**Who needs it, and why**
- Small labs fill PCR strips by hand, for hours. They want a bench robot that works their own 200 microlitre hand pipette, whose calibration they trust.
- The product is a SCARA pipetting station with racks, a waste bin and a powered capper for hand-held 15 ml tubes.

**Work**
- Stock for a half day: 250 tips, 250 wells, four 50 ml and six 15 ml tubes.
- Reach 400 mm from shoulder to wrist; 2 kg at the wrist, head included.
- Speeds: lift 250 mm/s; shoulder 150, elbow 185, wrist 360 degrees/s.
- Return to a taught point within 0.5 mm.
- Tips go on with 30 N. The ejector button takes 40 N.
- Caps tightened to 0.3 N m; the hand never feels over 0.6 N m.

**Must fit**
- Pipette: handle 30 mm across, plunger travel 16 mm plus 5 mm blow-out.
- Twelve-tube strips at 9 mm pitch; tubes 17 and 30 mm across; caps 22.6 mm.
- Some customers bolt the arm to other frames: four M8 on a 200 mm square, vertical travel at least 180 mm.

**Limits**
- Bench space 850 by 1,100 mm with plugs, height 800 mm, mass 65 kg.
- 24 V inside, from a 400 W mains supply.
- Wiped daily with alcohol; spills happen.

**People nearby**
- The arm stays up when power or a drive fails.
- Openings beside the travelling arm under 9 mm.
- A stop button at the racks and one at the capper.
- Fixtures that hands touch take 50 N from any side.

**Making it**
- 50 a year, built to order by a small machine shop with one fitter.
- Build cost up to 12,000 euros; special tooling up to 3,000 euros for the whole product.

---

**What the tubes ask of the arm**

A 50 ml tube on the rack plate ends 140 mm above the bench. The tip must pass over it, then reach its floor. The raised tip stands at 147 mm, so 7 mm remain. The farthest well lies about 515 mm from the shoulder. Two links of 200 mm and a pipette 147 mm from the wrist reach 547 mm.

**A pipette beside the wrist**

The head measures 439 mm from tip to motor top. Hung wholly under the wrist face, which is 442 mm above the bench, its tip would end at 3 mm. The arm would have to rise by about 140 mm, and the 723 mm station would break the 800 mm limit. So the head stands beside link 2. The price is wrist travel: -118 to +132 degrees before the two meet.

**Lifting the whole arm**

A lifting quill at the wrist would add mass where the joints feel it most. Instead the shoulder rides on two size 15 rails inside the column. I estimate 10.6 kg of moving mass, or 104 N. A 0.32 N m servo, a 2:1 belt and a 10 mm screw give 0.32 × 2 × 2π / 0.010 × 0.9 = 360 N; I rate it at 300 N. At 250 mm/s the motor turns at its full 3,000 rpm. A 0.5 N m brake sits on the screw itself and holds 314 N, so once closed it holds the arm even with a broken belt.

**Belts for three joints**

Strain-wave gears are stiffer, but cost several times as much as pulleys. The cost aim decides for HTD 3M belts. One stage of 20:1 would need a 320-tooth wheel, 306 mm across, in an arm 106 mm wide; hence two stages.

- Shoulder: 0.32 × 20 × 0.9 = 5.8 N m, rated at 5.7. The stretched arm has about 3.2 × 0.2²/3 + 2 × 0.3² + 2 × 0.5² = 0.72 kg m² on estimated masses, so 150 degrees/s takes 0.33 s.
- Elbow: 0.2 × 16 × 0.9 = 2.9 N m, rated at 2.8, on about 0.21 kg m²; full speed in 0.24 s.
- Wrist: 0.085 × 6.7 × 0.9 = 0.5 N m on about 0.02 kg m²; 0.25 s.

Hollow steel shafts run in paired angular-contact bearings, 30 mm bore at shoulder and elbow, 20 mm at the wrist. The lift's drive limits its push over the deck to 100 N. At the pipette that loads each wrist bearing with 100 × 147 / 19 = 0.77 kN.

**Getting the shoulder through a round column**

The column is drawn tube, 160 by 4 mm, with a 76 mm slot. A bellows would need room for its folds at the ends of travel. A fixed strip, 40 mm wide, needs none. The shoulder housing passes it on both sides with two webs of 6 by 30 mm. Two lips inside the shell narrow the gaps to just under 8 mm.

The webs are the narrow place in the load path. Head and a further 2 kg on the stretched arm give about 30 N m; over 1,800 mm³ that is 17 MPa. A 100 N push at the tip, 608 mm out, would give 34 MPa. Aluminium 6061 yields near 275 MPa.

**One motor for two buttons**

A second actuator for the ejector would add mass, wires and cost. One stepper with a 4 by 1 mm ball screw does both jobs. It presses the plunger through a thimble, which a spring holds out with 36 N. When the plunger bottoms, the thimble gives way by 3 mm and the spring rises to 50 N, while a disc beside it presses the ejector. Together that is 50 + 40 = 90 N, against 150 N rated. The rated force takes 0.027 of the motor's 0.06 N m.

**Racks that return to their taught places**

Racks are 3 mm sheet on legs of drawn bar, standing loose on stainless pins. Magnets in the tip racks' legs keep them from tilting when a tip is fitted. Neighbouring racks use different leg spacings, so they share a line of pins and each lifts off alone. The 12 mm rack plate returns to two dowels after cleaning. The second dowel stands in a slot, here and in the other joints with two dowels, because two round holes would fight over the drilling scatter.

**A cap held up by hand**

The brass socket has twelve ribs that enter the cap's grooves, so the hand need not push hard. Capping ends at the motor current for 0.3 N m. Behind that, two ball plungers let the socket slip near 0.4 N m. The motor runs only while a button is held.

**Fifty a year without moulds**

Casting the links would use up the tooling money in patterns. They are pocketed from billet, with corner radii of 5.5 and 6.5 mm for stout cutters, and both bores are finished in one set-up. Deck, racks and covers are laser-cut, most round parts turned, large pulleys cut from stock toothed bar. Besides drill jigs and fixtures, the special tools are the strip's extrusion die and the socket's broach. Drawn tube varies, so the parts that the shell slides over are at least 0.8 mm smaller than its bore. Anodising stands up to the alcohol.

**Wires and stops**

Four like servo drives sit beside their motors, so only six wires, for power, the stop signal and CAN, travel through the arm. The wires pass a rolling loop and the shoulder's 18 mm bore. The elbow turns 328 degrees, which would wring them, so it has a slip ring. The head's cables hang outside. The controller limits the arm to 12 A; with head and logic the supply gives 14.5 A, or 348 W. Either stop button drops both relays, closes the brake and makes the drives short their motors.

**Building and servicing**

The fitter builds link 2, hangs it in link 1, completes spine and carriage, then hangs the arm in the shoulder. The shell follows from above, then cap, collar and base plate. For service the shell lifts off again with the robot bolted down, because its slot runs on to the foot behind a screwed apron. Link covers come off in place, and a hatch under the column opens the lift belt.

**Check against the brief**

- Stock: met, with 288 tips, 288 wells, five large and eight small tubes.
- Reach: met, 400 mm. Payload: to be weighed; the head, estimated at 1.8 kg, leaves 0.2 kg, and the taller head called for below takes some of that.
- Speeds: met by calculation; the joints' motors turn at no more than 150 × 20 / 6 = 500 rpm, but the lift has no speed in reserve.
- Return within 0.5 mm: to be tested. Each 0.01 mm of belt play at the shoulder pulley becomes 0.13 mm at the tip, so the controller approaches taught points from one side.
- Tip fitting at 30 N and ejector force at 40 N: met by calculation. The lift may push with 100 N, and an outermost tip tilts its rack with 30 × 0.0113 = 0.34 N m against about 0.5 from magnets of 5 N a leg.
- The lab's own pipette: handle and plunger fit, once the thumb cap is pulled off. The ejector gets only 3 mm of travel where common pipettes need 7 to 12, so for them the target is missed. The thimble must give way by 12 mm, on a softer spring; the longer slide and taller head are to be worked out.
- Tube strips, tubes and caps: met, with wells at 9 mm pitch, holes of 17.5 and 31 mm, and a 23 mm socket whose ribs stand 0.4 mm deep in the cap's grooves.
- Capping: 0.3 N m and the slip torque are to be tested; plunger springs vary from 8 to 14 N, which puts the slip at about 0.32 to 0.56 N m, close to the 0.3 and 0.6 allowed. If it strays outside, the plungers must be sorted by force.
- M8 square: met. Vertical travel: met, 210 mm; over the deck the plate ends it sooner.
- Bench space: met at rest, about 760 by 980 mm with plugs, though the stretched arm can swing beyond the deck. In the station the controller must therefore hold it inside 850 by 1,100 mm and off the capper, where hands work, whatever the program asks. How hard it could still strike a hand there after a drive's fault is to be measured. Height: met, 723 mm.
- Mass: estimated at 55 kg, to be weighed.
- 24 V, 400 W: met.
- Alcohol and spills: missed at the supply and the control box, to be tested elsewhere. The supply stands 100 mm above the deck, but its grille is open to splashes. A sealed supply must take its place; room and cooling are to be worked out. The control box's lid has open vents at the back, which must be shielded too.
- Arm stays up: met when power fails; missed with a fault in the lift's drive, which also switches the brake's coil and could hold the brake open. So the controller board must get a switch in the stop signal's wire to that drive, and open it when the drive falls silent or the lift leaves its path. That closes the brake and shorts the motor as a stop button does, and the brake's 314 N hold the arm's 104 N. How far the arm sinks before then is to be measured with the drive at fault. A torn lift belt does not show in the path, because the encoder sits on the motor, but it takes the arm's weight off the motor: 104 × 0.010 / (2π × 2) = 0.08 N m at rest, a quarter of its rated torque. The controller must therefore open the switch at that loss too; this is to be tested with the belt off, at rest and on the move. A switch for the coil alone would not do: the motor's 300 N and the arm's 104 N together overcome the brake's 314 N. Openings: met, just under 8 mm. Two stops: both are there, the second about 400 mm from the capper, but what they switch is a miss: ordinary relays that the processor tests, not a certified safety relay. One must replace them; contacts for the arm's current and room in the control box are to be worked out.
- Hand load of 50 N: to be tested. The capper's arm is held by one M6 screw, whose friction resists about 5 N m against 3.8. The racks stand loose: 50 N at the top of a tall one gives 50 × 0.09 = 4.5 N m, far above its magnets' 0.5, so what the pins hold must be worked out.
- Cost and tooling: not costed; parts, the fitter's hours, the die and the broach must be priced before release. Belts, sheet racks, stock tube and billet links serve them.

Other weak spots: the level probe reads only 50 ml tubes, and nothing but the controller's limits keeps the head clear of the column.

The model that follows has none of the five changes still called for above: the ejector's longer travel, the sealed supply, the shielded vents, the switch for the lift's drive and the safety relay. Release waits for all of them.

design.py (build123d, millimetres) builds the pieces and their assembly, and ends with product, the parts list, where each made piece names the folder of its shop programs. Its other words: bodies: what moves as one, the first standing still; joins: how the copies of a body hold; joints: a tree, each at 0 in the pose drawn; after: joints that move first; couples: gears, screws, belts and cables; followers: pushed along until they touch; springs: their two ends; order: each copy with the way it comes from, and how far; show: about six seconds of the product at work; edge: stands at a table's edge; yearly: how many are made in a year; spec: the ratings, loads, sizes and flows of such a product; drives: what moves each axis; tools: tool points with their payload; unit: two parts of one bought reducer or screw; harnesses: wires and cables with their ends, holds and runs, cut to length. Part 1 of 6:

FILE: design.py
"""Bench pipetting station: a belt-driven SCARA on a round column, a head that works a hand pipette, and the deck with its racks."""

from functools import cache
from math import acos, asin, atan2, cos, degrees, dist, hypot, pi, radians, sin, tan

from build123d import *


UP, DOWN, RIGHT, LEFT, BACK, FRONT = (0, 0, 1), (0, 0, -1), (1, 0, 0), (-1, 0, 0), (0, 1, 0), (0, -1, 0)
CENTRE = (0, 0)


def polar(radius, angle, about=CENTRE):
    return about[0] + radius * cos(radians(angle)), about[1] + radius * sin(radians(angle))


def circle(diameter, count, first=0, about=CENTRE):
    return [polar(diameter / 2, first + 360 * k / count, about) for k in range(count)]


def grid(xs, ys):
    return [(x, y) for x in xs for y in ys]


def row(count, pitch, middle=0):
    return [middle + (k - (count - 1) / 2) * pitch for k in range(count)]


# ---------------------------------------------------------------- Standard sizes
PITCH = {2.5: 0.45, 3: 0.5, 4: 0.7, 5: 0.8, 6: 1, 8: 1.25}
CLEARANCE = {2.5: 2.9, 3: 3.4, 4: 4.5, 5: 5.5, 6: 6.6, 8: 9}
CAP_HEAD = {2.5: 4.5, 3: 5.5, 4: 7, 5: 8.5, 6: 10}  # ISO 4762
COUNTERBORE = {2.5: 5, 3: 6.5, 4: 8, 5: 9.5, 6: 11}
SUNK_HEAD = 2.24  # ISO 10642: head over thread diameter
LEAD_IN, BEARING_PRESS, JOURNAL_PRESS = 0.5, 0.012, 0.006  # M7 for outer rings that nothing clamps, each loaded toward its lip; k5 for journals
JOURNAL_D = 8 + JOURNAL_PRESS
DOWEL_SLOT_PLAY, DOWEL_SLOT_TRAVEL = 0.02, 1  # across and along the slot of a dowel that only clocks its piece

# ---------------------------------------------------------------- Belts, HTD 3M
BELT_PITCH, BELT_BACK, CORD_OFFSET = 3, 1.2, 0.38
GROOVE_DEPTH, GROOVE_R, GROOVE_FLANK, TOOTH_ROUND = 1.28, 0.91, 7, 0.3  # the HTD 3M pulley groove
MOTOR_HUB, SCREW_HUB, HUB_SET_INSET = (18, 7), (22, 11), 3.5  # stock pulleys' hubs: across, long; two M4 set screws near their end
MOTOR_TEETH, PINION_TEETH, WHEEL_TEETH, LIFT_TEETH = 16, 18, 64, 32
SHOULDER_TEETH, ELBOW_TEETH, WRIST_WHEEL_TEETH, WRIST_TEETH = 90, 72, 40, 48


def tip_radius(teeth):
    return teeth * BELT_PITCH / (2 * pi) - CORD_OFFSET


def centres(belt):
    """The distance of the shafts at which a stock belt is taut."""
    length, large, small, _ = belt
    step, span = tip_radius(large) - tip_radius(small), length / 3
    for _ in range(30):
        lean = asin(step / span)
        span = (length - BELT_PITCH * (large + small) / 2 - 2 * lean * step) / (2 * cos(lean))
    return round(span, 1)


# length, teeth of the large and of the small pulley, width
LIFT_BELT = (174, LIFT_TEETH, MOTOR_TEETH, 9)
MOTOR_BELT = (225, WHEEL_TEETH, MOTOR_TEETH, 9)
SHOULDER_BELT = (390, SHOULDER_TEETH, PINION_TEETH, 15)
ELBOW_BELT = (264, ELBOW_TEETH, PINION_TEETH, 15)
WRIST_MOTOR_BELT = (177, WRIST_WHEEL_TEETH, MOTOR_TEETH, 6)
WRIST_BELT = (216, WRIST_TEETH, PINION_TEETH, 9)

# ---------------------------------------------------------------- Axes and pose
LINK_LENGTH, SHOULDER_AT = 200, (-132, 0)
SHOULDER_ANGLE, ELBOW_ANGLE, WRIST_ANGLE = -83, 89, 61  # from the stretched arm, which points to -x
SHOULDER_LIMIT, ELBOW_LIMIT = 90, 164
WRIST_LIMITS = (-118, 132)  # beyond these the tall head meets link 2; the bare wrist has no stop and turns all round
LIFT_STROKE, LIFT_SPARE = 210, 5  # over the deck the program stops the pipette short of this
ASPIRATE, BLOW_OUT, EJECT, PRESSED, PUSHER_FREE = 16, 5, 3, 13, 89  # the eject stroke begins where the blow-out ends
LINK1_HEADING = 180 + SHOULDER_ANGLE
LINK2_HEADING = LINK1_HEADING + ELBOW_ANGLE
HEAD_HEADING = LINK2_HEADING + WRIST_ANGLE
ELBOW_AT = polar(LINK_LENGTH, LINK1_HEADING, SHOULDER_AT)
WRIST_AT = polar(LINK_LENGTH, LINK2_HEADING, ELBOW_AT)
LINK_END = (LINK_LENGTH, 0)

# ---------------------------------------------------------------- Deck and pedestal
DECK_T = 10
DECK_CORNERS = [(-563, -305, 3), (-500, -305, 20), (-342, -508, 62), (-223, -318, 5), (-223, -137, 25), (-42, -137, 20),
                (58, -236, 0), (135, -170, 0), (135, 440, 10), (-563, 440, 10)]  # x, y, radius
BASE_SIDE, BASE_T, BASE_CORNER = 250, 10, 12
BASE_BOLTS = grid(row(2, 200), row(2, 200))  # the robot's mounting face: four M8 on a 200 square
BASE_DOWELS, BASE_DOWEL_DEPTH, BASE_WASHER_T = grid(row(2, 210), [0]), 6.5, 1.6  # the dowels bring the robot back to its taught points
PEDESTAL_WALL, PEDESTAL_H, CHEEK_W = 15, 120, 60
WALL_MIDDLE, CHEEK_MIDDLE = (BASE_SIDE - PEDESTAL_WALL) / 2, (BASE_SIDE - CHEEK_W) / 2
SIDE_SCREWS, CHEEK_SCREWS = row(2, 140), row(2, 30)
PEDESTAL_SCREWS = grid(row(2, 2 * WALL_MIDDLE), SIDE_SCREWS) + grid([m + x for m in row(2, 2 * CHEEK_MIDDLE) for x in CHEEK_SCREWS], row(2, 2 * WALL_MIDDLE))
BASE_Z = DECK_T + PEDESTAL_H + PEDESTAL_WALL
HATCH, HATCH_T, HATCH_SCREWS = (-56, 16, -80, 33), 1.5, grid((-50, 10), [-30])  # under the lift belt
SADDLE_Z, ARM_SADDLE_X, DATA_SADDLE_Y = BASE_Z - PEDESTAL_WALL / 2, 40, 90  # in the edges of the pedestal's top, they take a pull on the robot's cables

# ---------------------------------------------------------------- Racks
MAT_T, MAT_INSET, RACK_PLATE_T = 4, (22, 2), 12
RACK_PLATE_AT, RACK_PLATE_SIZE = (-393, 32), (318, 664)
RACK_PLATE_SCREWS = grid(row(2, 300), row(2, 340))
RACK_PLATE_DOWELS, RACK_DOWEL_DEPTH = grid([0], row(2, 620)), 7  # the plate comes back to its taught points after cleaning
RACK_PLATE_HOLES = grid(row(2, 80) + row(2, 136) + row(2, 286), [-324])
RACK_Z = DECK_T + MAT_T + RACK_PLATE_T
RACK_PITCH, RACK_W, RACK_L, RACK_T = 160, 90, 146, 3
RACK_TAB = (54, RACK_PITCH + 12)  # tabs and ears pass the next rack by 1, so each rack lifts off alone
RACK_X, RACK_Y = row(3, 103), row(4, RACK_PITCH)  # places on the rack plate
TIP_LEGS, STRIP_LEGS, TUBE_LEGS = grid(row(2, 43), row(2, RACK_PITCH)), grid(row(2, 70), row(2, RACK_PITCH)), grid(row(2, 84), row(2, 120))
WELL_COLUMNS, TIP_ROWS, STRIP_WELLS, WELL_D = row(8, 10.5), row(12, 12), row(12, 9), 6.2  # strips: the microplate pitch of 9
LEG_D, LEG_SOCKET = 8, 5.1  # every rack stands loose on the collars of four pins
PIN_STUD, PIN_COLLAR, PIN_H, PEG_D, TOMMY_D = 10, 3, 12, LEG_SOCKET - 0.2, 2
LEG_MAGNET = (5, 5)  # in a tip rack's legs, 5 N on each pin: they hold 0.5 N m, and pressing on an outermost tip tilts with 0.34
LEG_SOCKET_H = PIN_H - PIN_COLLAR + 0.1 + LEG_MAGNET[1]
TALL_LEG, MIDDLE_LEG, SHORT_LEG = 84, 70, 34
TIP_RACKS = [((RACK_X[0], RACK_Y[0]), TALL_LEG), ((RACK_X[0], RACK_Y[2]), TALL_LEG), ((RACK_X[2], RACK_Y[3]), SHORT_LEG)]
STRIP_RACKS = [(RACK_X[0], RACK_Y[1]), (RACK_X[0], RACK_Y[3]), (RACK_X[1], RACK_Y[1])]
TIPS_LEFT = grid(WELL_COLUMNS[5:], TIP_ROWS) + grid(WELL_COLUMNS[4:5], TIP_ROWS[9:])
TUBE_RACK_AT, TUBE_RACK_SIZE, BIN_AT, BIN_L = (RACK_X[1], RACK_Y[0]), (98, 136), (8, 92), 150
STAY_H, STAY_Z, STAY_SCREWS = 11, 33, grid(row(3, TUBE_LEGS[-1][0]), [0])  # across the tube rack's rear legs; its middle screw takes a label
LARGE_TUBES = grid(row(2, 58), row(2, 80)) + [CENTRE]  # 50 ml centrifuge tubes
SMALL_TUBES = grid(row(2, 58), row(2, 24)) + grid([0], row(2, 60) + row(2, 108))  # 15 ml centrifuge tubes
RACK_PINS = [(x + dx, y + dy) for x in RACK_X for y, legs in zip(RACK_Y, 2 * (TIP_LEGS, STRIP_LEGS)) for dx, dy in legs if x < 0 or y < 0]
RACK_PINS += [(RACK_X[2] + x, y + dy) for y, legs in ((RACK_Y[2], TIP_LEGS[::2] + STRIP_LEGS[1::2]), (RACK_Y[3], TIP_LEGS)) for x, dy in legs]
BIN_PINS = grid(row(2, RACK_W + LEG_D + 0.6), row(2, 100)) + grid([0], row(2, BIN_L + LEG_D + 0.6))  # the bin's seat
TUBE_SINK_D, TUBE_SINK = 10, 8  # blind wells take the 15 ml tubes' cones and catch spills; the rims stand 10 under the raised tip
TIP_COLLAR, TIP_CONE = 15, 37

# ---------------------------------------------------------------- Posts, beam and capper
GOLD_POST_AT, GOLD_POST_D, GOLD_POST_TURN = (-349, -400), 52, 29
FLANGE_D, FLANGE_T, FLANGE_STEP_D, FLANGE_H, FLANGE_PCD, FLANGE_SEAT = 118, 7, 80, 11, 100, 3
FLANGE_SLOTS, FLANGE_SLOT_ARC, FLANGE_SCREW_ANGLES = (10, 130, 250), 44, (-10, 146)
FLUTE_W, FLUTE_ROOT, FLUTE_MARGIN = 30, 14, 10
POST_SCREWS = circle(26, 2, 45)
BEAM_Z, BEAM_H, BEAM_W, BEAM_R, BEAM_CENTRE = 177, 31, 20, 355, (-225, -90)
BEAM_ARC, BEAM_HOLES, BEAM_ROUND, BEAM_CORNER = (-111, -29), row(2, 22, -3), 2, 2.5
FORK_ANGLES, FORK_W, FORK_REACH, FORK_SEAT = row(4, 16, -70), 52, 16, 17.5
FORK_MOUTH, FORK_FLOOR, CONE_SEAT = 13, 3, 11  # the mouth is narrower than a 15 ml tube, whose cone stands in the floor
GOLD_POST_H = BEAM_Z - DECK_T - FLANGE_H
SIDE_FLANGE_AT, SIDE_FLANGE_D, SIDE_FLANGE_T = (98, -197), 112, 16
SIDE_FLANGE_SCREWS = circle(86, 9, -74)[:6]
SIDE_POST_AT, SIDE_POST_SECTION, SIDE_POST_H = (75, -236), (20, 12), 361
SIDE_POST_Z = DECK_T + SIDE_FLANGE_T
SIDE_POST_SCREWS = grid(row(2, 11), [0])
BEAM_END_SCREWS = grid([-3], row(2, 15, BEAM_H / 2))  # x from the side post, z on the beam
POST_TIES, PEDESTAL_TIES = (365, 230, 90), row(3, 95)
NECK_D, NECK_H, TOP_ARM_T, TOP_ARM_W, TOP_ARM_HEAD, CAPPER_REACH = 11, 21, 15, 22, 76, 76
TOP_ARM_STEP, NECK_REBATE, CAPPER_SINK = 1.5, 3, 6
TOP_ARM_Z = SIDE_POST_Z + SIDE_POST_H + NECK_H - NECK_REBATE
CAPPER_AT = (SIDE_POST_AT[0] - CAPPER_REACH, SIDE_POST_AT[1])
CAPPER_D, CAPPER_H, CAPPER_SCREWS = 50, 37, circle(38, 3, 60)
HUB_D, HUB_H, DETENT_Z, HUB_SET_Z = 38, 16, 3.5, 11.5
SOCKET_D, SOCKET_H, SOCKET_FLANGE_D, SOCKET_FLANGE_T, SPIGOT_D, SPIGOT_H = 26, 25, 35, 2, 20, 7
# Two ball plungers press with 10 N into dimples of the spigot: the socket slips at 0.4 N m, and pulls off for washing or for another make of cap
DETENT_ANGLES, DETENT_L, DETENT_BALL, DETENT_OUT, DETENT_GAP, DIMPLE_D, SPIGOT_PLAY = (0, 180), 9, 2.5, 0.6, 0.1, 2, 0.02
# For the caps of 15 ml centrifuge tubes, 22.6 across with 24, 36 or 48 grooves: straight ribs stand 0.4 deep in the grooves
CAP_BORE, CAP_DEPTH, CHIP_ROOM, SOCKET_RIBS, RIB_TIPS, RIB_W = 23, 9, 3, 12, 21.8, 0.9

# ---------------------------------------------------------------- Supply and control box
SUPPLY_AT, SUPPLY_SIZE = (-186, 352), (80, 154, 45)
STAND_T, STAND_W, STAND_H, STAND_SPAN, STAND_FOOT, STAND_Y = 3, 14, 100, 62, 17, row(2, 134)
STAND_TOP_SCREWS, STAND_FOOT_SCREWS = row(2, 24), row(2, STAND_SPAN + 23)
EARTH_AT, INLET_AT = (-118, 402), (-21, 14)  # INLET_AT: x, z on the supply's back
BOX_AT, BOX_W, BOX_H, BOX_DEPTH, BOX_T, BOX_LIP = (20, 300), 164, 156, 88, 1.5, 12  # BOX_AT: the middle of its front
BOX_LID_SCREWS = grid(row(2, BOX_W + 15), row(2, 120))
BOX_FLOOR_SCREWS = grid(row(2, 120), [65])  # across, deep
POWER_GLANDS, SIGNAL_GLANDS = {"supply": (-56, 28), "arm": (-56, 60)}, {"capper": (-26, 28), "stop": (48, 44), "buttons": (21, 40)}  # up from the middle, deep
HEAD_GLAND_AT = (-8, 58)
STOP_BOX_AT, STOP_BOX_SIDE, STOP_BOX_H = (-527, 403), 68, 53  # on the deck's edge where the racks are loaded, outside the pipette's reach
STOP_BOX_SCREWS, STOP_BOX_FLOOR = circle(74, 2, 45), 3
STOP_CABLE_Y, STOP_TIES = 433, row(5, 125, -145)
# The capper's two buttons and a second stop lie under the operator's free hand, on the pedestal's wall that the arm never passes
BUTTON_BOX_SIZE, BUTTON_BOX_AT, BUTTON_BOX_SCREWS = (112, 40, 30), (18, 90), [(-50, -14), (50, 14)]  # BUTTON_BOX_AT: y, z
CAPPER_BUTTONS, SECOND_STOP_AT = grid((-36, -10), [0]), (28, 0)
STATION_BOARD, STATION_BOARD_AT = (100, 110), (-22, 0)

# ---------------------------------------------------------------- Boards
BOARD_T, BOARD_MARGIN, BOARD_RELIEF, BOARD_STANDOFF = 1.6, 4, 3, 8
DRIVE_BOARD, CONTROLLER_BOARD = (64, 40), (76, 66)
DRIVE_SOCKETS = {"J1": (-15.5, -13.5), "J2": (15.5, -13.5), "J3": (18, 13.3), "J4": (-17, -4.5), "J5": (10, -5.9), "J6": (20, -5.9)}  # bus in, bus out, motor, encoder, index, brake
CONTROLLER_SOCKETS = {"J1": (14, -20), "J2": (9, 26), "J3": (-13, -20), "J4": (14, -1), "J5": (-9, 26)}  # bus in, to the carriage, Ethernet, the user's I/O, to the lift
STATION_SOCKETS = {"J1": (31, 47), "J2": (35, 29), "J3": (41, 14), "J4": (30, -46),  # supply, arm, capper, stop button
                   "J5": (-8, -18), "J6": (-4, -7), "J7": (0, 4), "J8": (2, 12), "J9": (43, -21)}  # slide, amplifier, level probe, tip sensor, button box


def board_holes(size, about=CENTRE):
    return grid(row(2, size[0] - 2 * BOARD_MARGIN, about[0]), row(2, size[1] - 2 * BOARD_MARGIN, about[1]))


# ---------------------------------------------------------------- Column
COLUMN_D, COLUMN_WALL, COLUMN_TOP, COLUMN_SLOPE = 160, 4, 711, 8.5  # COLUMN_TOP: on its axis
COLUMN_Z = BASE_Z + BASE_T
PLUG_D, PLUG_ROUND, COLLAR_BORE = COLUMN_D - 2 * COLUMN_WALL - 0.8, 1, COLUMN_D + 1.5  # what slides into the shell and over it: room for drawn tube to EN 754-7
COLLAR_D, COLLAR_H, COLLAR_SCREWS = 180, 15, circle(170, 3, 60)
SLOT_W, SLOT_Z, SLOT_CORNER, SLOT_FLARE = 76, 280, 5.5, 8
APRON_W, APRON_ANGLE = 64, 23.5  # the slot runs on behind an apron to the shell's foot, so the shell lifts off past the shoulder
APRON_FOOT_SCREWS, APRON_TOP_SCREWS, APRON_SCREW_Z = row(2, 32, 180), row(2, 20, 180), SLOT_Z - 6  # angles
LIP_T, LIP_ANGLES, LIP_Z = 1.5, (22, 40), SLOT_Z + 0.5  # from the slot's middle: the lips leave under 8 beside the strip, which keeps a finger out (ISO 13857)
BROW_Z, BROW_ANGLE = 642, 29
STRIP_W, STRIP_BACK, STRIP_Z, STRIP_TOP = 40, -70, 170, 696
PORT_W, PORT_H, PORT_Z = 64, 48, 214  # window for the plugs
WELL_WALL, WELL_FLOOR_Y, WELL_SCREWS = 2, 52, grid(row(2, 82), [55.5])  # the socket well closes the column behind that window
FOOT_H, BELT_PIT, BELT_PIT_R = 30, 18, 20  # the belt passes between the pit's wall and the pulley's flange
FOOT_TOP = COLUMN_Z + FOOT_H
FOOT_SCREWS = grid([25], row(2, 100)) + grid([-58], row(2, 24))
SHELL_SCREW_ANGLES, SHELL_SCREW_Z = (45, 135, 225, 315), 8
SPINE_X, SPINE_T, SPINE_W, SPINE_TOP = 43, 20, 75, 682
SPINE_MIDDLE = SPINE_X + SPINE_T / 2
SPINE_SCREWS, SPINE_DOWELS, SPINE_TOP_SCREWS = row(4, 20), row(2, 40), row(2, 40)
RAIL_Y, RAIL_Z, RAIL_LENGTH, RAIL_W, RAIL_H = row(2, 52), 298, 380, 15, 12.5
RAIL_SCREWS = row(7, 60, RAIL_LENGTH / 2)  # size 15 rail: M4 at 60
BLOCK_H, BLOCK_SCREWS = 24, grid(row(2, 26), row(2, 26))
STOP_Z, STOP_H, STOP_SCREWS, BUFFER_H = 282, 14, row(2, 18), 8
TOP_PLATE_T, STAY_ANGLES = 10, (15, 70, 125)  # screws by which the shell stays the spine's top
TOP_PLATE_MIDDLE = SPINE_TOP + TOP_PLATE_T / 2
LIP_FLAT = 72.5  # two flats on the top plate let the lips pass
LIFTING_EYE_AT = (31, 12)  # M8, under the cap: the robot is lifted by it
STRIP_SCREWS = grid(row(2, 20), [FOOT_TOP - 7, TOP_PLATE_MIDDLE])  # y, z
CAP_Z, CAP_SCREW_ANGLES, CAP_SCREW_Z = SPINE_TOP + TOP_PLATE_T, (5, 60, 115), 5
SCREW_AT, SCREW_LEAD, NUT_FLANGE = (-14, -52), 10, 10
NUT_SCREWS = [polar(16, angle) for angle in (30, 150, 210, 330)]
LIFT_BELT_HEADING, SCREW_FLAT = 97, 255
LIFT_MOTOR_AT = polar(centres(LIFT_BELT), LIFT_BELT_HEADING, SCREW_AT)
LIFT_PULLEY_Z = COLUMN_Z + 5
SERVO_SIDE, SERVO_LENGTH, SERVO_SCREWS = 40, 90, circle(46, 2, 45)  # 40 flange: M4 on a 46 circle
BRAKE_D, BRAKE_H, BRAKE_SCREWS = 37, 22, circle(31, 3, 75)
HOME_SENSOR_AT, SENSOR_SCREWS, SENSOR_T = (14, -16), row(2, 16), 3
LIFT_DRIVE_Z = 236
BRACKET_T, BRACKET_Y, BRACKET_X, BRACKET_H, BRACKET_EAR_H = 2, 34, (-62, 40), 84, 158
BRACKET_SCREWS, CONTROLLER_Z = grid((-50, 20), [25]), 228
LOOP_X, LOOP_FIXED_Z, LOOP_MOVING_Z, HANGER_H = -52, 332, 522, 56
HANGER_SCREWS = grid([LOOP_X], (-22, -13))
SPINE_TIES = row(4, -126, 460)

# ---------------------------------------------------------------- Carriage and shoulder
ARM_R, SHOULDER_Z, SHOULDER_H, LID_H, SHOULDER_BACK = 53, 569, 53, 11, -75
CARRIAGE_T, CARRIAGE_W, CARRIAGE_Z, CARRIAGE_H = 10, 90, 510, 158
CARRIAGE_X = SPINE_X - BLOCK_H - CARRIAGE_T
BUFFER_X, TOP_BUFFER_Y = CARRIAGE_X + CARRIAGE_T / 2, 8
BLOCK_Z = (30, 130)  # on the carriage plate
SHOULDER_BOLTS = grid((-26, 16), (10, 32))  # y, z on the housing
SHOULDER_DOWELS = grid((-38, 16), [21])  # they set the shoulder's axis parallel to the rails
SHOULDER_DRIVE_AT = (-2, 30)  # y, z on the carriage plate
YOKE_W, YOKE_H, PLATFORM_FRONT, PLATFORM_R, PLATFORM_H, SERVO_SEAT = 54, 30, -64.5, 73, 42, 37
STRIP_WINDOW, YOKE_ROUND = (-78, -65, -21, 21), 5.2  # leaves two webs of 6 by 30: 17 MPa under the stretched and loaded arm
NOSE_BORE, NOSE_END, BELT_WAY_R = 92, -88, 13  # the belt's way is 2 clear of its runs
LID_SCREWS = [polar(49, 180, SHOULDER_AT)] + grid([-82], row(2, 88))
SHOULDER_COUNTER_AT = polar(centres(SHOULDER_BELT), 0, SHOULDER_AT)
SHOULDER_MOTOR_HEADING = 80
SHOULDER_MOTOR_AT = polar(centres(MOTOR_BELT), SHOULDER_MOTOR_HEADING, SHOULDER_COUNTER_AT)
WIRE_WELL_AT = (-44, -45)

# ---------------------------------------------------------------- Shoulder and elbow joint, heights from the upper link's underside
JOINT_BEARING, COUNTER_BEARING, WRIST_BEARING, SMALL_BEARING = (30, 37.5, 47, 9), (8, 12.5, 22, 7), (20, 23.8, 32, 7), (8, 10.6, 16, 5)  # bore, inner ring's shoulder, outside, width
JOINT_GAP, BEARING_LIP, SPACER_H, SPACER_WALL, GRINDING_STOCK, CLAMP_RING_T = 2, 2, 6, 2.5, 0.1, 3
BOSS_H = BEARING_LIP + 2 * JOINT_BEARING[3] + SPACER_H
CLAMP_RING_SCREWS, NIP = circle(55, 4, 45), 0.3  # the outer rings stand proud by the nip, so that the clamp ring bears on them
SHAFT_BORE, SHAFT_FLANGE_D, SHAFT_FLANGE_T, SHAFT_PILOT, SHAFT_SCREWS = 18, 56, 7, 26, circle(45, 6, 30)
SHAFT_Z = -SHAFT_FLANGE_T - 1  # 1 of labyrinth gap
PULLEY_HUB, PULLEY_FACE, PULLEY_WEB, RING_NUT_H = 5, 16, 14, 7
KEY, KEY_Z = (5, 10), BOSS_H + 6  # DIN 6885 A: width, length
STOP_PIN_R, STOP_PIN_D, STOP_PIN_L, STOP_PIN_SEAT, STOP_OVERRUN = 31.5, 6, 28, 13, 2
STOP_SLEEVE_D, STOP_SLEEVE_H, STOP_GROOVE_H = 10, 8, 7.5  # a polyurethane sleeve on the pin meets the groove's ends
SHOULDER_RING, INDEX_RING = (64, 72, 2), (54, 62, 2)  # half north, half south: at power-up the switch tells on which side of home its joint stands
CARTRIDGE_Z, CARTRIDGE_D, CARTRIDGE_LIP, EAR_Z, EAR_T, EAR_R, EAR_REACH = 6, 28, 3, 12, 4, 5.5, 19
CARTRIDGE_H, SLEEVE_LEAD_IN = CARTRIDGE_LIP + 2 * COUNTER_BEARING[3] + SPACER_H, 0.3
CARTRIDGE_FLOOR = CARTRIDGE_Z - 0.5  # its pocket is relieved, so that a cartridge seats on its ears alone
TAKE_UP = 1  # each way, to tension a belt
WHEEL_HUB, WHEEL_FACE, WHEEL_BORE, PINION_BORE, HUB_PRESS = 1.5, 10, 7, 8, 0.035
WHEEL_Z = BOSS_H + PULLEY_HUB + PULLEY_FACE
BRIDGE_POST, BRIDGE_T, BRIDGE_W = 23, 3, 14
SHOULDER_BRIDGE, ELBOW_BRIDGE = (32, 82), (28, 66)  # distance from the axis, span
BRIDGE_SENSOR_Y, BRIDGE_TIE_Y = 12, -18
TONGUE_Y, TONGUE_W, TONGUE_L, TONGUE_TIES = -24, 5, 43, (18, 39)  # on the shoulder's bridge: it carries the wires between strip and lip
SLIP_RING_L, SLIP_STUB_D, SLIP_STUB_FLATS, SLIP_STUB_H = 28, 9, 7, 4  # a capsule in the top of the elbow's shaft: 328 degrees would wring plain wires

# ---------------------------------------------------------------- Links
LINK1_H, LINK2_H, WRIST_R = 70, 44, 40
LINK1_Z = SHOULDER_Z - JOINT_GAP - LINK1_H
LINK2_Z = LINK1_Z - JOINT_GAP - LINK2_H
TRIM_H, TRIM_W, TRIM_LIP, TRIM_ROUND, TRIM_GAP, COVER_T, LINK_WALL = 6, 6, 2, 4, 2.2, 3, 3
HUB_R, COVER_BOSS_D = 29, 7
COVER_SEAM_R, COVER_SEAM = ARM_R - 1, 0.3  # the cover parts from its root under the rim of the housing above, and comes off with the arm stretched
LINK_DRIVE_AT, LINK_DRIVE_Z = (52, 0), 8
LINK1_COVER_SCREWS = [(-41, 0)] + grid((89, 185), row(2, 82))
LINK2_COVER_SCREWS = [(-41, 0)] + grid([83], row(2, 70)) + grid([181], row(2, 58))
ELBOW_BELT_HEADING, ELBOW_MOTOR_HEADING = 163.5, 207
ELBOW_COUNTER_AT = polar(centres(ELBOW_BELT), ELBOW_BELT_HEADING, LINK_END)
ELBOW_MOTOR_AT = polar(centres(MOTOR_BELT), ELBOW_MOTOR_HEADING, ELBOW_COUNTER_AT)
ELBOW_MOTOR, WRIST_MOTOR = (56, 32, 8, 22), (45, 22, 4, 11)  # across, high, shaft, its length
FLAT_MOTOR_SCREWS, MOTOR_PLATE_T = circle(30, 4, 45), 3
ELBOW_LEDGE, ELBOW_PLATE_SCREWS = 44, grid([107], row(2, 84))
WRIST_COUNTER_AT = polar(centres(WRIST_BELT), 180, LINK_END)
WRIST_MOTOR_AT = polar(centres(WRIST_MOTOR_BELT), 180, WRIST_COUNTER_AT)
WRIST_LEDGE, WRIST_PLATE_SCREWS = 27, grid([100], row(2, 68))
WRIST_BOSS_H = BEARING_LIP + 2 * WRIST_BEARING[3]
WRIST_RING_SCREWS = circle(39, 4, 45)  # the wrist's bearings are a matched pair, back to back: their load lines meet the axis 19 apart
WRIST_CARTRIDGE_LIP, WRIST_EARS = 1.5, grid([0], row(2, 46))
WRIST_CARTRIDGE_H = WRIST_CARTRIDGE_LIP + 2 * SMALL_BEARING[3]
CLIP_SPACER_H, CLIP_ROOM = 2, (18, 4)  # the circlip lies under the cartridge's lip, where its lugs, which sweep 14, turn in a recess of the link
WRIST_FACE, WRIST_WHEEL_FACE, WRIST_NUT_H, WRIST_KEY, WRIST_KEY_Z, WRIST_SENSOR_X = 10, 7, 6, (4, 8), WRIST_BOSS_H + 7, 169
WRIST_WHEEL_Z = WRIST_BOSS_H + PULLEY_HUB + WRIST_FACE
TOOL_FLANGE_D, TOOL_FLANGE_T, TOOL_PILOT, TOOL_SCREWS, TOOL_DOWEL = 40, 8, 20, circle(30, 4, 45), (15.5, 0)  # tool face: pilot 20 H7, four M4, a dowel
BUNDLE_D, BUNDLE_DROP, BUNDLE_FOOT, BUNDLE_FOOT_TURN = 12, 44, (10, 108), -60
LINK1_PADS, LINK2_PADS, TOOL_SOCKET_AT = [(43, 23), (8, -6), (82, -8)], [(118, -26), (14, -24)], (-28, -24)
TOOL_NOTCH = (17, 40, -41, -29)  # the tool socket's wires come through it to the drive

# ---------------------------------------------------------------- Head: x out from the wrist axis, heights above the bench
ADAPTER_D, ADAPTER_H, ADAPTER_SCREWS = 72, 18, circle(56, 4, 45)
ADAPTER_DOWELS, ADAPTER_DOWEL_DEPTH = circle(56, 2), 5.5
ADAPTER_Z = LINK2_Z - 1 - ADAPTER_H
WRIST_PLATE_T = 5
FRAME_X, FRAME_Y, FRAME_Z, FRAME_H, FRAME_T = (3, 116), (-10, 29), 324, 82, 6
FRAME_TOP, FRAME_MIDDLE = FRAME_Z + FRAME_H, sum(FRAME_Y) / 2
FRAME_SCREW_X, FRONT_SCREW_Z = (15, 70), row(2, FRAME_H - 8, FRAME_H / 2)
RISER_X, RISER_H = 80, ADAPTER_Z - WRIST_PLATE_T - FRAME_TOP
RISER_TOP_SCREWS, RISER_FOOT_SCREWS, SLIDE_SCREWS = grid((88, 102), [0]), grid((88, 102), [17]), grid(row(2, 16), [10])
RISER_TOP_DOWELS, RISER_FOOT_DOWELS = grid([95], (-9, 25)), grid((84, 106), [0])
PILLAR_AT, PILLAR_D = (102, 8), 22
AMPLIFIER_SIZE, AMPLIFIER_X, AMPLIFIER_SCREWS = (96, 25, 25), 66, row(2, 48)
SLIDE_X, SLIDE_T, SLIDE_W, SLIDE_H, SHELF_T = 110, 12.5, 26, 138, 5
SLIDE_FACE = SLIDE_X + SLIDE_T
SHELF_SCREWS = grid([SLIDE_X + SLIDE_T / 2], row(2, 16))
MINI_RAIL_Z, MINI_RAIL_LENGTH, MINI_RAIL_SCREWS = 404, 140, row(7, 20, 74)  # size 9 rail: M3 at 20
MINI_BLOCK_H, MINI_BLOCK_L, MINI_BLOCK_SCREWS = 10, 39.6, grid(row(2, 15), row(2, 16))  # the long block
LEAD_SCREW_X, LEAD_SCREW_D, LEAD, STEPPER_SIDE, STEPPER_H = 144, 4, 1, 28, 32
STEPPER_SCREWS = grid(row(2, 23), row(2, 23))  # NEMA 11: four M2.5 on a 23 square
PUSHER_Z, PUSHER_T, NUT_BLOCK_H, NUT_BLOCK_T, NUT_BLOCK_Y = 449, 4, 28, 22, (-16, 18.5)
PUSHER_SCREWS = grid(row(2, 12, LEAD_SCREW_X), [-12.5])  # they hold the plate down ahead of the nut's hole
LEAD_NUT_SCREWS, FLAG_SCREWS, FLAG_T = circle(14, 2), (140, 149), 2
PLUNGER_SENSOR_Z, SLIDE_PLUG_AT, SLIDE_PLUG_SCREWS = 470, (9, 527), grid([0], row(2, 14))  # y, z on the slide's back
PIPETTE_AT, HANDLE_D, LOAD_CELL_AT, LOAD_CELL_H, DISC_D, DISC_T = (140, -45), 30, (140, -79), 24, 27, 4
# A spring holds the thimble out with 36 N, more than the plunger takes to the end of its blow-out. There the plunger stops,
# and the thimble gives way, up to 50 N, while the disc works the ejector
THIMBLE_D, THIMBLE_FLOOR, THIMBLE_BOSS_D, SPRING_SEAT, GUIDE_D = 14.4, 4, 6, 1.5, 4
SPRING_D, SPRING_WIRE, SPRING_COILS, SPRING_FREE, SPRING_FITTED = 12, 1.3, 5, 22, 14.5
THIMBLE_DROP = SPRING_FITTED + SPRING_SEAT
THIMBLE_H, THIMBLE_BORE = THIMBLE_DROP - EJECT - 0.5, SPRING_D + 0.5
CLAMP_X, CLAMP_Z, CRADLE_H, JAW_H, CLAMP_SPLIT = (100, 158), 363, 41, 28, -39
CRADLE_BACK, CRADLE_BAND, BAND_SCREWS = -21, 3, grid(row(2, 18, PIPETTE_AT[0]), [CRADLE_H / 2])
CRADLE_SCREWS, JAW_SCREWS = grid([106], (9, 29)), grid([116], (6, 22))  # x, z on the clamp
TIP_SENSOR_SIZE, TIP_SENSOR_SCREWS = (84, 120, -34, FRAME_Y[0]), grid([106], (11, 24))  # x, z on the frame
PROBE_POSTS, PROBE_POST_H, PROBE_PLATE_T, PROBE_AT = grid([115], (-30, -14)), 10, 5, (98, -37)
# Both sensors look straight down, and the arm brings each over a place before the pipette: the laser sees whether a tip stands in the rack,
# before and after the pick, and the probe measures the stock in a 50 ml tube, whose bore of 27 takes its beam, 22 wide at the rim.
# The 15 ml tubes and the wells are too narrow for it: the program works their levels out from the volumes put in and drawn.
LASER_WINDOW = (86, 94, -20, -12)  # beside the probe plate


# ================================================================ Sketches and features that many pieces share
def rect(x0, x1, y0, y1, radius=0):
    with BuildSketch() as sketch, Locations(((x0 + x1) / 2, (y0 + y1) / 2)):
        RectangleRounded(x1 - x0, y1 - y0, radius) if radius else Rectangle(x1 - x0, y1 - y0)
    return sketch.sketch


def panel(width, depth, radius=0, about=CENTRE):
    return rect(*row(2, width, about[0]), *row(2, depth, about[1]), radius)


def disc(diameter, *spots):
    with BuildSketch() as sketch, Locations(*(spots or [CENTRE])):
        Circle(diameter / 2)
    return sketch.sketch


def hexagon(flats):
    with BuildSketch() as sketch:
        RegularPolygon(flats / 2, 6, major_radius=False)
    return sketch.sketch


def slots(width, travel, angle, *spots):
    with BuildSketch() as sketch, Locations(*(spots or [CENTRE])):
        SlotCenterToCenter(travel, width, rotation=angle)
    return sketch.sketch


def arc_slot(width, radius, middle, sweep, about=CENTRE):
    with BuildSketch() as sketch:
        SlotArc(Edge.make_three_point_arc(*(polar(radius, middle + k * sweep / 2, about) for k in (-1, 0, 1))), width)
    return sketch.sketch


def outline(corners):
    """A polygon of (x, y) or (x, y, corner radius)."""
    with BuildSketch() as sketch:
        with BuildLine():
            Polyline(*(corner[:2] for corner in corners), close=True)
        make_face()
        for x, y, radius in (corner for corner in corners if corner[2:] > (0,)):
            fillet(sketch.vertices().sort_by_distance((x, y))[0], radius)
    return sketch.sketch


def hull(near, far, length):
    """Two radii, length apart along x, and their common tangents."""
    angle = degrees(acos((near - far) / length))
    with BuildSketch() as sketch:
        with BuildLine():
            first = ThreePointArc(polar(near, angle), (-near, 0), polar(near, -angle))
            second = ThreePointArc(polar(far, -angle, (length, 0)), (length + far, 0), polar(far, angle, (length, 0)))
            Line(first @ 1, second @ 0)
            Line(second @ 1, first @ 0)
        make_face()
    return sketch.sketch


def blended(sketch, radius, where=lambda corner: True):
    """The sketch with its sharp corners rounded."""
    face = sketch.face()

    def sharp(corner):
        ways = [edge % end for edge in face.edges() for end in (0, 1) if (edge @ end - Vector(corner)).length < 1e-4]
        return ways[0].cross(ways[1]).length > 0.05

    return face.fillet_2d(radius, [corner for corner in face.vertices() if sharp(corner) and where(corner)])


def pad(sketch, start, end, plane=Plane.XY, mode=Mode.ADD):
    extrude(plane.offset(start) * sketch, amount=end - start, dir=plane.z_dir, mode=mode)


def pocket(sketch, start, end, plane=Plane.XY):
    pad(sketch, start, end, plane, Mode.SUBTRACT)


def turned(corners, about=CENTRE, mode=Mode.ADD):
    """Revolves an outline of (radius, z) about an upright axis."""
    revolve(Pos(*about) * (Plane.XZ * outline(corners)), Axis((*about, 0), UP), mode=mode)


def at_z(z, spots=(CENTRE,), about=CENTRE):
    return [(about[0] + x, about[1] + y, z) for x, y in spots]


def at_x(x, spots):
    return [(x, y, z) for y, z in spots]


def at_y(y, spots):
    return [(x, y, z) for x, z in spots]


def radial(radius, angle, z):
    """A spot on a cylinder, and the way into it."""
    return [(*polar(radius, angle), z)], (*polar(-1, angle), 0)


ON_END = (Align.CENTER, Align.CENTER, Align.MIN)


def drilled(diameter, depth, spots, way):
    with Locations(*(Plane(spot, z_dir=way) for spot in spots)):
        Cylinder(diameter / 2, depth, align=ON_END, mode=Mode.SUBTRACT)


def tapped(size, depth, spots, way):
    """A thread at its major diameter, and the tap drill's run-on of two pitches."""
    drilled(size, depth, spots, way)
    drilled(size - PITCH[size], depth + 2 * PITCH[size], spots, way)


def reamed(diameter, depth, spots, way):
    """A dowel's hole, and the drill's run-on."""
    drilled(diameter, depth, spots, way)
    drilled(round(diameter - 0.1, 1), depth + 1, spots, way)


def dowel_slot(diameter, datum, spot):
    """Points at the pilot or dowel that centres the piece, and takes up the scatter of their distance."""
    x, y = from_centre(spot, datum)
    return slots(diameter + DOWEL_SLOT_PLAY, DOWEL_SLOT_TRAVEL, degrees(atan2(y, x)), spot)


def dowel_seats(diameter, depth, z, spots, way):
    """A reamed hole and a slot, for two upright dowels that are pressed into the other piece."""
    reamed(diameter, depth, at_z(z, spots[:1]), way)
    pocket(dowel_slot(diameter, *spots), *sorted((z, z + depth * way[2])))


def counterbored(size, sink, depth, spots, way):
    drilled(CLEARANCE[size], depth, spots, way)
    drilled(COUNTERBORE[size], sink, spots, way)


def countersunk(size, depth, spots, way, below=0):
    drilled(CLEARANCE[size], depth, spots, way)
    rim = SUNK_HEAD * size / 2 + below
    with Locations(*(Plane(spot, z_dir=way) for spot in spots)):
        Cone(rim, size / 2, rim - size / 2, align=ON_END, mode=Mode.SUBTRACT)


def seat(diameter, floor, mouth, about=CENTRE):
    """A bore with a lead-in at its mouth."""
    radius, lead = diameter / 2, LEAD_IN if mouth > floor else -LEAD_IN
    turned([(0, floor), (radius, floor), (radius, mouth - lead), (radius + LEAD_IN, mouth), (0, mouth)], about, Mode.SUBTRACT)


def board_relief(size, about):
    """Room for a board's leads, which leaves a pad under each corner."""
    corner = 4 * BOARD_MARGIN
    return panel(size[0], size[1] - corner, 6.5, about) + panel(size[0] - corner, size[1], 6.5, about)


@cache
def toothed(teeth):
    """A pulley's section: round roots, flared flanks and rounded tips."""
    radius = tip_radius(teeth)
    groove = hull(GROOVE_R, GROOVE_R + 2 * sin(radians(GROOVE_FLANK)), 2)
    with BuildSketch() as sketch:
        Circle(radius)
        with PolarLocations(radius - GROOVE_DEPTH + GROOVE_R, teeth, 180 / teeth):
            add(groove, mode=Mode.SUBTRACT)
        fillet([corner for corner in sketch.vertices() if hypot(corner.X, corner.Y) > radius - 0.01 and abs(corner.Y) > 0.01], TOOTH_ROUND)
    return sketch.sketch


def flatted(diameter):
    """A shaft's section with a flat of 0.5 toward +x."""
    return disc(diameter) & rect(-diameter, diameter / 2 - 0.5, -diameter, diameter)


def from_centre(spot, centre):
    return spot[0] - centre[0], spot[1] - centre[1]


# ================================================================ Deck, pedestal and racks
FLANGE_SCREWS = [polar(FLANGE_PCD / 2, angle) for angle in FLANGE_SCREW_ANGLES]


@cache
def make_deck():
    with BuildPart() as part:
        pad(outline(DECK_CORNERS) + disc(SIDE_FLANGE_D, SIDE_FLANGE_AT), 0, DECK_T)
        countersunk(6, DECK_T, at_z(0, PEDESTAL_SCREWS), UP)
        tapped(5, DECK_T, at_z(0, RACK_PLATE_SCREWS, RACK_PLATE_AT) + at_z(0, FLANGE_SCREWS, GOLD_POST_AT) + at_z(0, SIDE_FLANGE_SCREWS, SIDE_FLANGE_AT), UP)
        tapped(4, DECK_T, at_z(0, grid(STAND_FOOT_SCREWS, STAND_Y), SUPPLY_AT) + at_z(0, BOX_FLOOR_SCREWS, BOX_AT), UP)
        tapped(4, DECK_T, at_z(0, [EARTH_AT]) + at_z(0, STOP_BOX_SCREWS, STOP_BOX_AT), UP)
        drilled(6, DECK_T, at_z(0, RACK_PLATE_DOWELS, RACK_PLATE_AT), UP)  # reamed
    return part.part


@cache
def make_pedestal_side():
    with BuildPart() as part:
        pad(panel(PEDESTAL_WALL, BASE_SIDE - 2 * PEDESTAL_WALL), 0, PEDESTAL_H)
        for z, way in ((0, UP), (PEDESTAL_H, DOWN)):
            tapped(6, 14, at_z(z, grid([0], SIDE_SCREWS)), way)
        tapped(4, 10, at_x(PEDESTAL_WALL / 2, [(BUTTON_BOX_AT[0] + y, BUTTON_BOX_AT[1] - DECK_T + z) for y, z in BUTTON_BOX_SCREWS]), LEFT)
    return part.part


@cache
def make_pedestal_cheek():
    x, y = CHEEK_W / 2, PEDESTAL_WALL / 2
    with BuildPart() as part:
        pad(outline([(-x, -y), (x, -y), (x, y, BASE_CORNER), (-x, y)]), 0, PEDESTAL_H)
        for z, way in ((0, UP), (PEDESTAL_H, DOWN)):
            tapped(6, 14, at_z(z, grid(CHEEK_SCREWS, [0])), way)
    return part.part


def belt_pit():
    """The room of the lift belt under the column's foot."""
    return panel(48, 48, 8.5, LIFT_MOTOR_AT) + Pos(*SCREW_AT) * Rot(Z=LIFT_BELT_HEADING) * hull(BELT_PIT_R, BELT_PIT_R, 40)


@cache
def make_pedestal_top():
    with BuildPart() as part:
        pad(panel(BASE_SIDE, BASE_SIDE, BASE_CORNER) - belt_pit(), 0, PEDESTAL_WALL)
        drilled(10, PEDESTAL_WALL, at_z(0, COLLAR_SCREWS), UP)  # the collar's screws come out through these
        counterbored(6, 7, PEDESTAL_WALL, at_z(PEDESTAL_WALL, PEDESTAL_SCREWS), DOWN)
        tapped(4, 8, at_z(0, HATCH_SCREWS), UP)
        tapped(8, PEDESTAL_WALL, at_z(PEDESTAL_WALL, BASE_BOLTS), DOWN)
        reamed(6, 10, at_z(PEDESTAL_WALL, BASE_DOWELS), DOWN)
        tapped(4, 11, at_y(BASE_SIDE / 2, [(ARM_SADDLE_X, PEDESTAL_WALL / 2)]), FRONT)
        tapped(4, 11, at_x(BASE_SIDE / 2, [(DATA_SADDLE_Y, PEDESTAL_WALL / 2)]), LEFT)
    return part.part


@cache
def make_belt_hatch():
    with BuildPart() as part:
        pad(rect(*HATCH, 5), 0, HATCH_T)
        drilled(CLEARANCE[4], HATCH_T, at_z(0, HATCH_SCREWS), UP)
    return part.part


@cache
def make_rack_mat():
    width, depth = (size - 2 * inset for size, inset in zip(RACK_PLATE_SIZE, MAT_INSET))
    with BuildPart() as part:
        pad(panel(width, depth, 3), 0, MAT_T)
        for y in sorted({y for _, y in RACK_PLATE_SCREWS}):  # ears carry the plate under its screws
            pad(panel(RACK_PLATE_SIZE[0] - 2, 24, 3, (0, y)), 0, MAT_T)
        drilled(CLEARANCE[5], MAT_T, at_z(0, RACK_PLATE_SCREWS), UP)
        drilled(CLEARANCE[6], MAT_T, at_z(0, RACK_PLATE_DOWELS), UP)
    return part.part


@cache
def make_rack_plate():
    with BuildPart() as part:
        pad(panel(*RACK_PLATE_SIZE, 2), 0, RACK_PLATE_T)
        tapped(5, RACK_PLATE_T, at_z(0, RACK_PINS) + at_z(0, BIN_PINS, BIN_AT) + at_z(0, RACK_PLATE_HOLES), UP)
        drilled(TUBE_SINK_D, TUBE_SINK, at_z(RACK_PLATE_T, SMALL_TUBES, TUBE_RACK_AT), DOWN)
        dowel_seats(6, RACK_DOWEL_DEPTH, 0, RACK_PLATE_DOWELS, UP)
        countersunk(5, RACK_PLATE_T, at_z(RACK_PLATE_T, RACK_PLATE_SCREWS), DOWN)
    return part.part


@cache
def make_tip_rack():
    with BuildPart() as part:
        pad(panel(RACK_W, RACK_L, 2) + panel(*RACK_TAB, 3), 0, RACK_T)
        drilled(WELL_D, RACK_T, at_z(0, grid(WELL_COLUMNS, TIP_ROWS)), UP)
        countersunk(3, RACK_T, at_z(RACK_T, TIP_LEGS), DOWN)
    return part.part


@cache
def make_strip_rack():
    with BuildPart() as part:
        pad(panel(RACK_W, RACK_L, 2), 0, RACK_T)
        for x, _ in STRIP_LEGS[::2]:  # ears, between which the next rack's legs stand
            pad(panel(14, RACK_TAB[1], 3, (x, 0)), 0, RACK_T)
        drilled(WELL_D, RACK_T, at_z(0, grid(WELL_COLUMNS, STRIP_WELLS)), UP)
        countersunk(3, RACK_T, at_z(RACK_T, STRIP_LEGS), DOWN)
    return part.part


@cache
def make_tube_rack_top():
    with BuildPart() as part:
        pad(panel(*TUBE_RACK_SIZE, 4) - disc(31, *LARGE_TUBES) - disc(17.5, *SMALL_TUBES), 0, RACK_T)
        countersunk(3, RACK_T, at_z(RACK_T, TUBE_LEGS), DOWN)
    return part.part


@cache
def make_tube_rack_floor():
    with BuildPart() as part:
        pad(panel(*TUBE_RACK_SIZE, 4) + panel(*RACK_TAB, 3) - disc(16, *LARGE_TUBES) - disc(12.5, *SMALL_TUBES), 0, RACK_T)
        countersunk(3, RACK_T, at_z(0, TUBE_LEGS), UP)
        drilled(LEG_SOCKET, RACK_T, at_z(0, TIP_LEGS), UP)  # for the pins
    return part.part


@cache
def make_tube_rack_leg():
    with BuildPart() as part:
        pad(disc(LEG_D), 0, MIDDLE_LEG)
        for z, way in ((0, UP), (MIDDLE_LEG, DOWN)):
            tapped(3, 7, at_z(z), way)
        tapped(3, 5.8, *radial(LEG_D / 2, 90, STAY_Z))
    return part.part


@cache
def make_tube_rack_stay():
    with BuildPart() as part:
        pad(panel(2 * TUBE_LEGS[-1][0] + LEG_D + 2, STAY_H, 1), 0, RACK_T)
        drilled(CLEARANCE[3], RACK_T, at_z(0, STAY_SCREWS[::2]), UP)
        tapped(3, RACK_T, at_z(0), UP)
    return part.part


def rack_leg(height):
    with BuildPart() as part:
        pad(disc(LEG_D), 0, height)
        drilled(LEG_SOCKET, LEG_SOCKET_H, at_z(0), UP)
        tapped(3, 7, at_z(height), DOWN)
    return part.part

@cache
def make_tall_leg():
    return rack_leg(TALL_LEG)


@cache
def make_middle_leg():
    return rack_leg(MIDDLE_LEG)


@cache
def make_short_leg():
    return rack_leg(SHORT_LEG)


@cache
def make_locating_pin():
    stud = [(0, -PIN_STUD), (1.9, -PIN_STUD), (2.5, 0.6 - PIN_STUD), (2.5, -2), (1.9, -2), (1.9, 0)]  # M5, with its relief
    with BuildPart() as part:
        turned(stud + [(LEG_D / 2, 0), (LEG_D / 2, PIN_COLLAR), (PEG_D / 2, PIN_COLLAR), (PEG_D / 2, PIN_H - 2), (1.7, PIN_H), (0, PIN_H)])
        drilled(TOMMY_D, LEG_D, [(LEG_D / 2, 0, 6.5)], LEFT)  # for a tommy bar
    return part.part


# ================================================================ Posts, beam and capper
@cache
def make_post_flange():
    rim, step = FLANGE_D / 2, FLANGE_STEP_D / 2
    with BuildPart() as part:
        turned([(0, 0), (rim, 0), (rim, FLANGE_T - 1), (rim - 1, FLANGE_T), (step, FLANGE_T), (step, FLANGE_H - 1), (step - 1, FLANGE_H), (0, FLANGE_H)])
        for angle in FLANGE_SLOTS:  # the post turns in these to aim the beam
            pocket(arc_slot(CLEARANCE[5], FLANGE_PCD / 2, angle, FLANGE_SLOT_ARC), 0, FLANGE_T)
            pocket(arc_slot(10.5, FLANGE_PCD / 2, angle, FLANGE_SLOT_ARC), FLANGE_SEAT, FLANGE_T)
        with Locations(Rot(Z=GOLD_POST_TURN)):
            countersunk(6, FLANGE_H, at_z(0, POST_SCREWS), UP)
    return part.part


@cache
def make_gold_post():
    radius = GOLD_POST_D / 2
    with BuildPart() as part:
        turned([(0, 0), (radius, 0), (radius, GOLD_POST_H - 2), (radius - 2, GOLD_POST_H), (0, GOLD_POST_H)])
        for angle in (0, 90, 180, 270):
            pocket(rect(-FLUTE_W / 2, FLUTE_W / 2, FLUTE_MARGIN, GOLD_POST_H - FLUTE_MARGIN, 8.5), FLUTE_ROOT, radius, Plane.YZ.rotated((0, 0, angle)))
        for z, way in ((0, UP), (GOLD_POST_H, DOWN)):
            tapped(6, 12, at_z(z, POST_SCREWS), way)
    return part.part


BEAM_POST, BEAM_END = from_centre(GOLD_POST_AT, BEAM_CENTRE), from_centre(SIDE_POST_AT, BEAM_CENTRE)
BEAM_END_FACE, BEAM_INNER = BEAM_END[1] - SIDE_POST_SECTION[1] / 2, BEAM_R - BEAM_W


def beam_plan():
    post, end, end_face, inner = BEAM_POST, BEAM_END, BEAM_END_FACE, BEAM_INNER
    plan = arc_slot(BEAM_W, BEAM_R - BEAM_W / 2, sum(BEAM_ARC) / 2, BEAM_ARC[1] - BEAM_ARC[0])
    plan += disc(GOLD_POST_D, post) + rect(post[0] - GOLD_POST_D / 2, post[0] + 20, post[1] - GOLD_POST_D / 2, post[1])
    plan += rect(end[0] - 19, end[0] + 4, end_face - 31, end_face)
    plan &= rect(-BEAM_R, end[0] + 4, -BEAM_R - 1, end_face)
    for angle in FORK_ANGLES:
        plan += Rot(Z=angle) * rect(inner - FORK_REACH, inner + 8, -FORK_W / 2, FORK_W / 2, 4)
    hollow = lambda corner: sum(plan.face().is_inside((*spot, 0)) for spot in circle(1, 36, 5, tuple(corner))) > 19
    return blended(blended(plan, 6.5, hollow), BEAM_CORNER)


def fork_flare():
    """Breaks both edges of a seat's mouth."""
    face, side = BEAM_INNER - FORK_REACH, FORK_MOUTH / 2
    half = [(face - LEAD_IN, side + 2 * LEAD_IN), (face + 2 * LEAD_IN, side - LEAD_IN)]
    return outline(half + [(x, -y) for x, y in half[::-1]])


@cache
def make_curved_beam():
    with BuildPart() as part:
        pad(beam_plan(), 0, BEAM_H)
        fillet(part.edges().filter_by(Axis.Z, reverse=True), BEAM_ROUND)
        for angle in FORK_ANGLES:  # here the operator parks 15 ml tubes, open or capped, on their way to the capper
            pocket(disc(FORK_SEAT, polar(BEAM_INNER - FORK_REACH / 2, angle)) + slots(FORK_MOUTH, FORK_REACH, angle, polar(BEAM_INNER - FORK_REACH, angle)), FORK_FLOOR, BEAM_H)
            pocket(Rot(Z=angle) * fork_flare(), FORK_FLOOR, BEAM_H)
            drilled(CONE_SEAT, FORK_FLOOR, at_z(0, [polar(BEAM_INNER - FORK_REACH / 2, angle)]), UP)
        with Locations(Pos(*BEAM_POST) * Rot(Z=GOLD_POST_TURN)):
            counterbored(6, 11, BEAM_H, at_z(BEAM_H, POST_SCREWS), DOWN)
        tapped(4, 6, at_y(BEAM_POST[1] - GOLD_POST_D / 2, [(BEAM_POST[0] + x, BEAM_H / 2) for x in BEAM_HOLES]), BACK)
        tapped(5, 10, at_y(BEAM_END_FACE, [(BEAM_END[0] + x, z) for x, z in BEAM_END_SCREWS]), FRONT)
    return part.part


@cache
def make_side_flange():
    flat = SIDE_POST_AT[0] - SIDE_POST_SECTION[0] / 2 - SIDE_FLANGE_AT[0] - 1.5
    with BuildPart() as part:
        pad(disc(SIDE_FLANGE_D) & rect(flat, SIDE_FLANGE_D, -SIDE_FLANGE_D, SIDE_FLANGE_D), 0, SIDE_FLANGE_T)
        counterbored(5, 5.5, SIDE_FLANGE_T, at_z(SIDE_FLANGE_T, SIDE_FLANGE_SCREWS), DOWN)
        counterbored(5, 6, SIDE_FLANGE_T, at_z(0, SIDE_POST_SCREWS, from_centre(SIDE_POST_AT, SIDE_FLANGE_AT)), UP)
    return part.part


@cache
def make_side_post():
    with BuildPart() as part:
        pad(panel(*SIDE_POST_SECTION), 0, SIDE_POST_H)
        tapped(5, 12, at_z(0, SIDE_POST_SCREWS), UP)
        tapped(6, 16, at_z(SIDE_POST_H), DOWN)
        drilled(CLEARANCE[5], SIDE_POST_SECTION[1], at_y(SIDE_POST_SECTION[1] / 2, [(x, BEAM_Z - SIDE_POST_Z + z) for x, z in BEAM_END_SCREWS]), FRONT)
    return part.part


@cache
def make_post_neck():
    with BuildPart() as part:
        pad(disc(NECK_D), 0, NECK_H)
        drilled(CLEARANCE[6], NECK_H, at_z(0), UP)
    return part.part


@cache
def make_top_arm():
    bar = rect(0, CAPPER_REACH + 11, -TOP_ARM_W / 2, TOP_ARM_W / 2, 2)
    with BuildPart() as part:
        pad(blended(disc(TOP_ARM_HEAD) + bar, 15), 0, TOP_ARM_T - TOP_ARM_STEP)
        pad(bar, 0, TOP_ARM_T)
        pocket(panel(TOP_ARM_W + 2, TOP_ARM_HEAD, 0, (CAPPER_REACH + 1, 0)), 0, NECK_REBATE)
        counterbored(6, 7, TOP_ARM_T, [(CAPPER_REACH, 0, TOP_ARM_T)], DOWN)
        counterbored(4, CAPPER_SINK, TOP_ARM_T, at_z(TOP_ARM_T, CAPPER_SCREWS), DOWN)
    return part.part


@cache
def make_capper_hub():
    with BuildPart() as part:
        pad(disc(HUB_D), 0, HUB_H)
        seat(8, 0, HUB_H)
        seat(SPIGOT_D, SPIGOT_H + 0.5, 0)
        for angle in DETENT_ANGLES:
            drilled(4, (HUB_D - SPIGOT_D) / 2 + 1, *radial(HUB_D / 2, angle, DETENT_Z))  # M4
        drilled(4, HUB_D / 2 - 3, *radial(HUB_D / 2, 90, HUB_SET_Z))  # M4
    return part.part
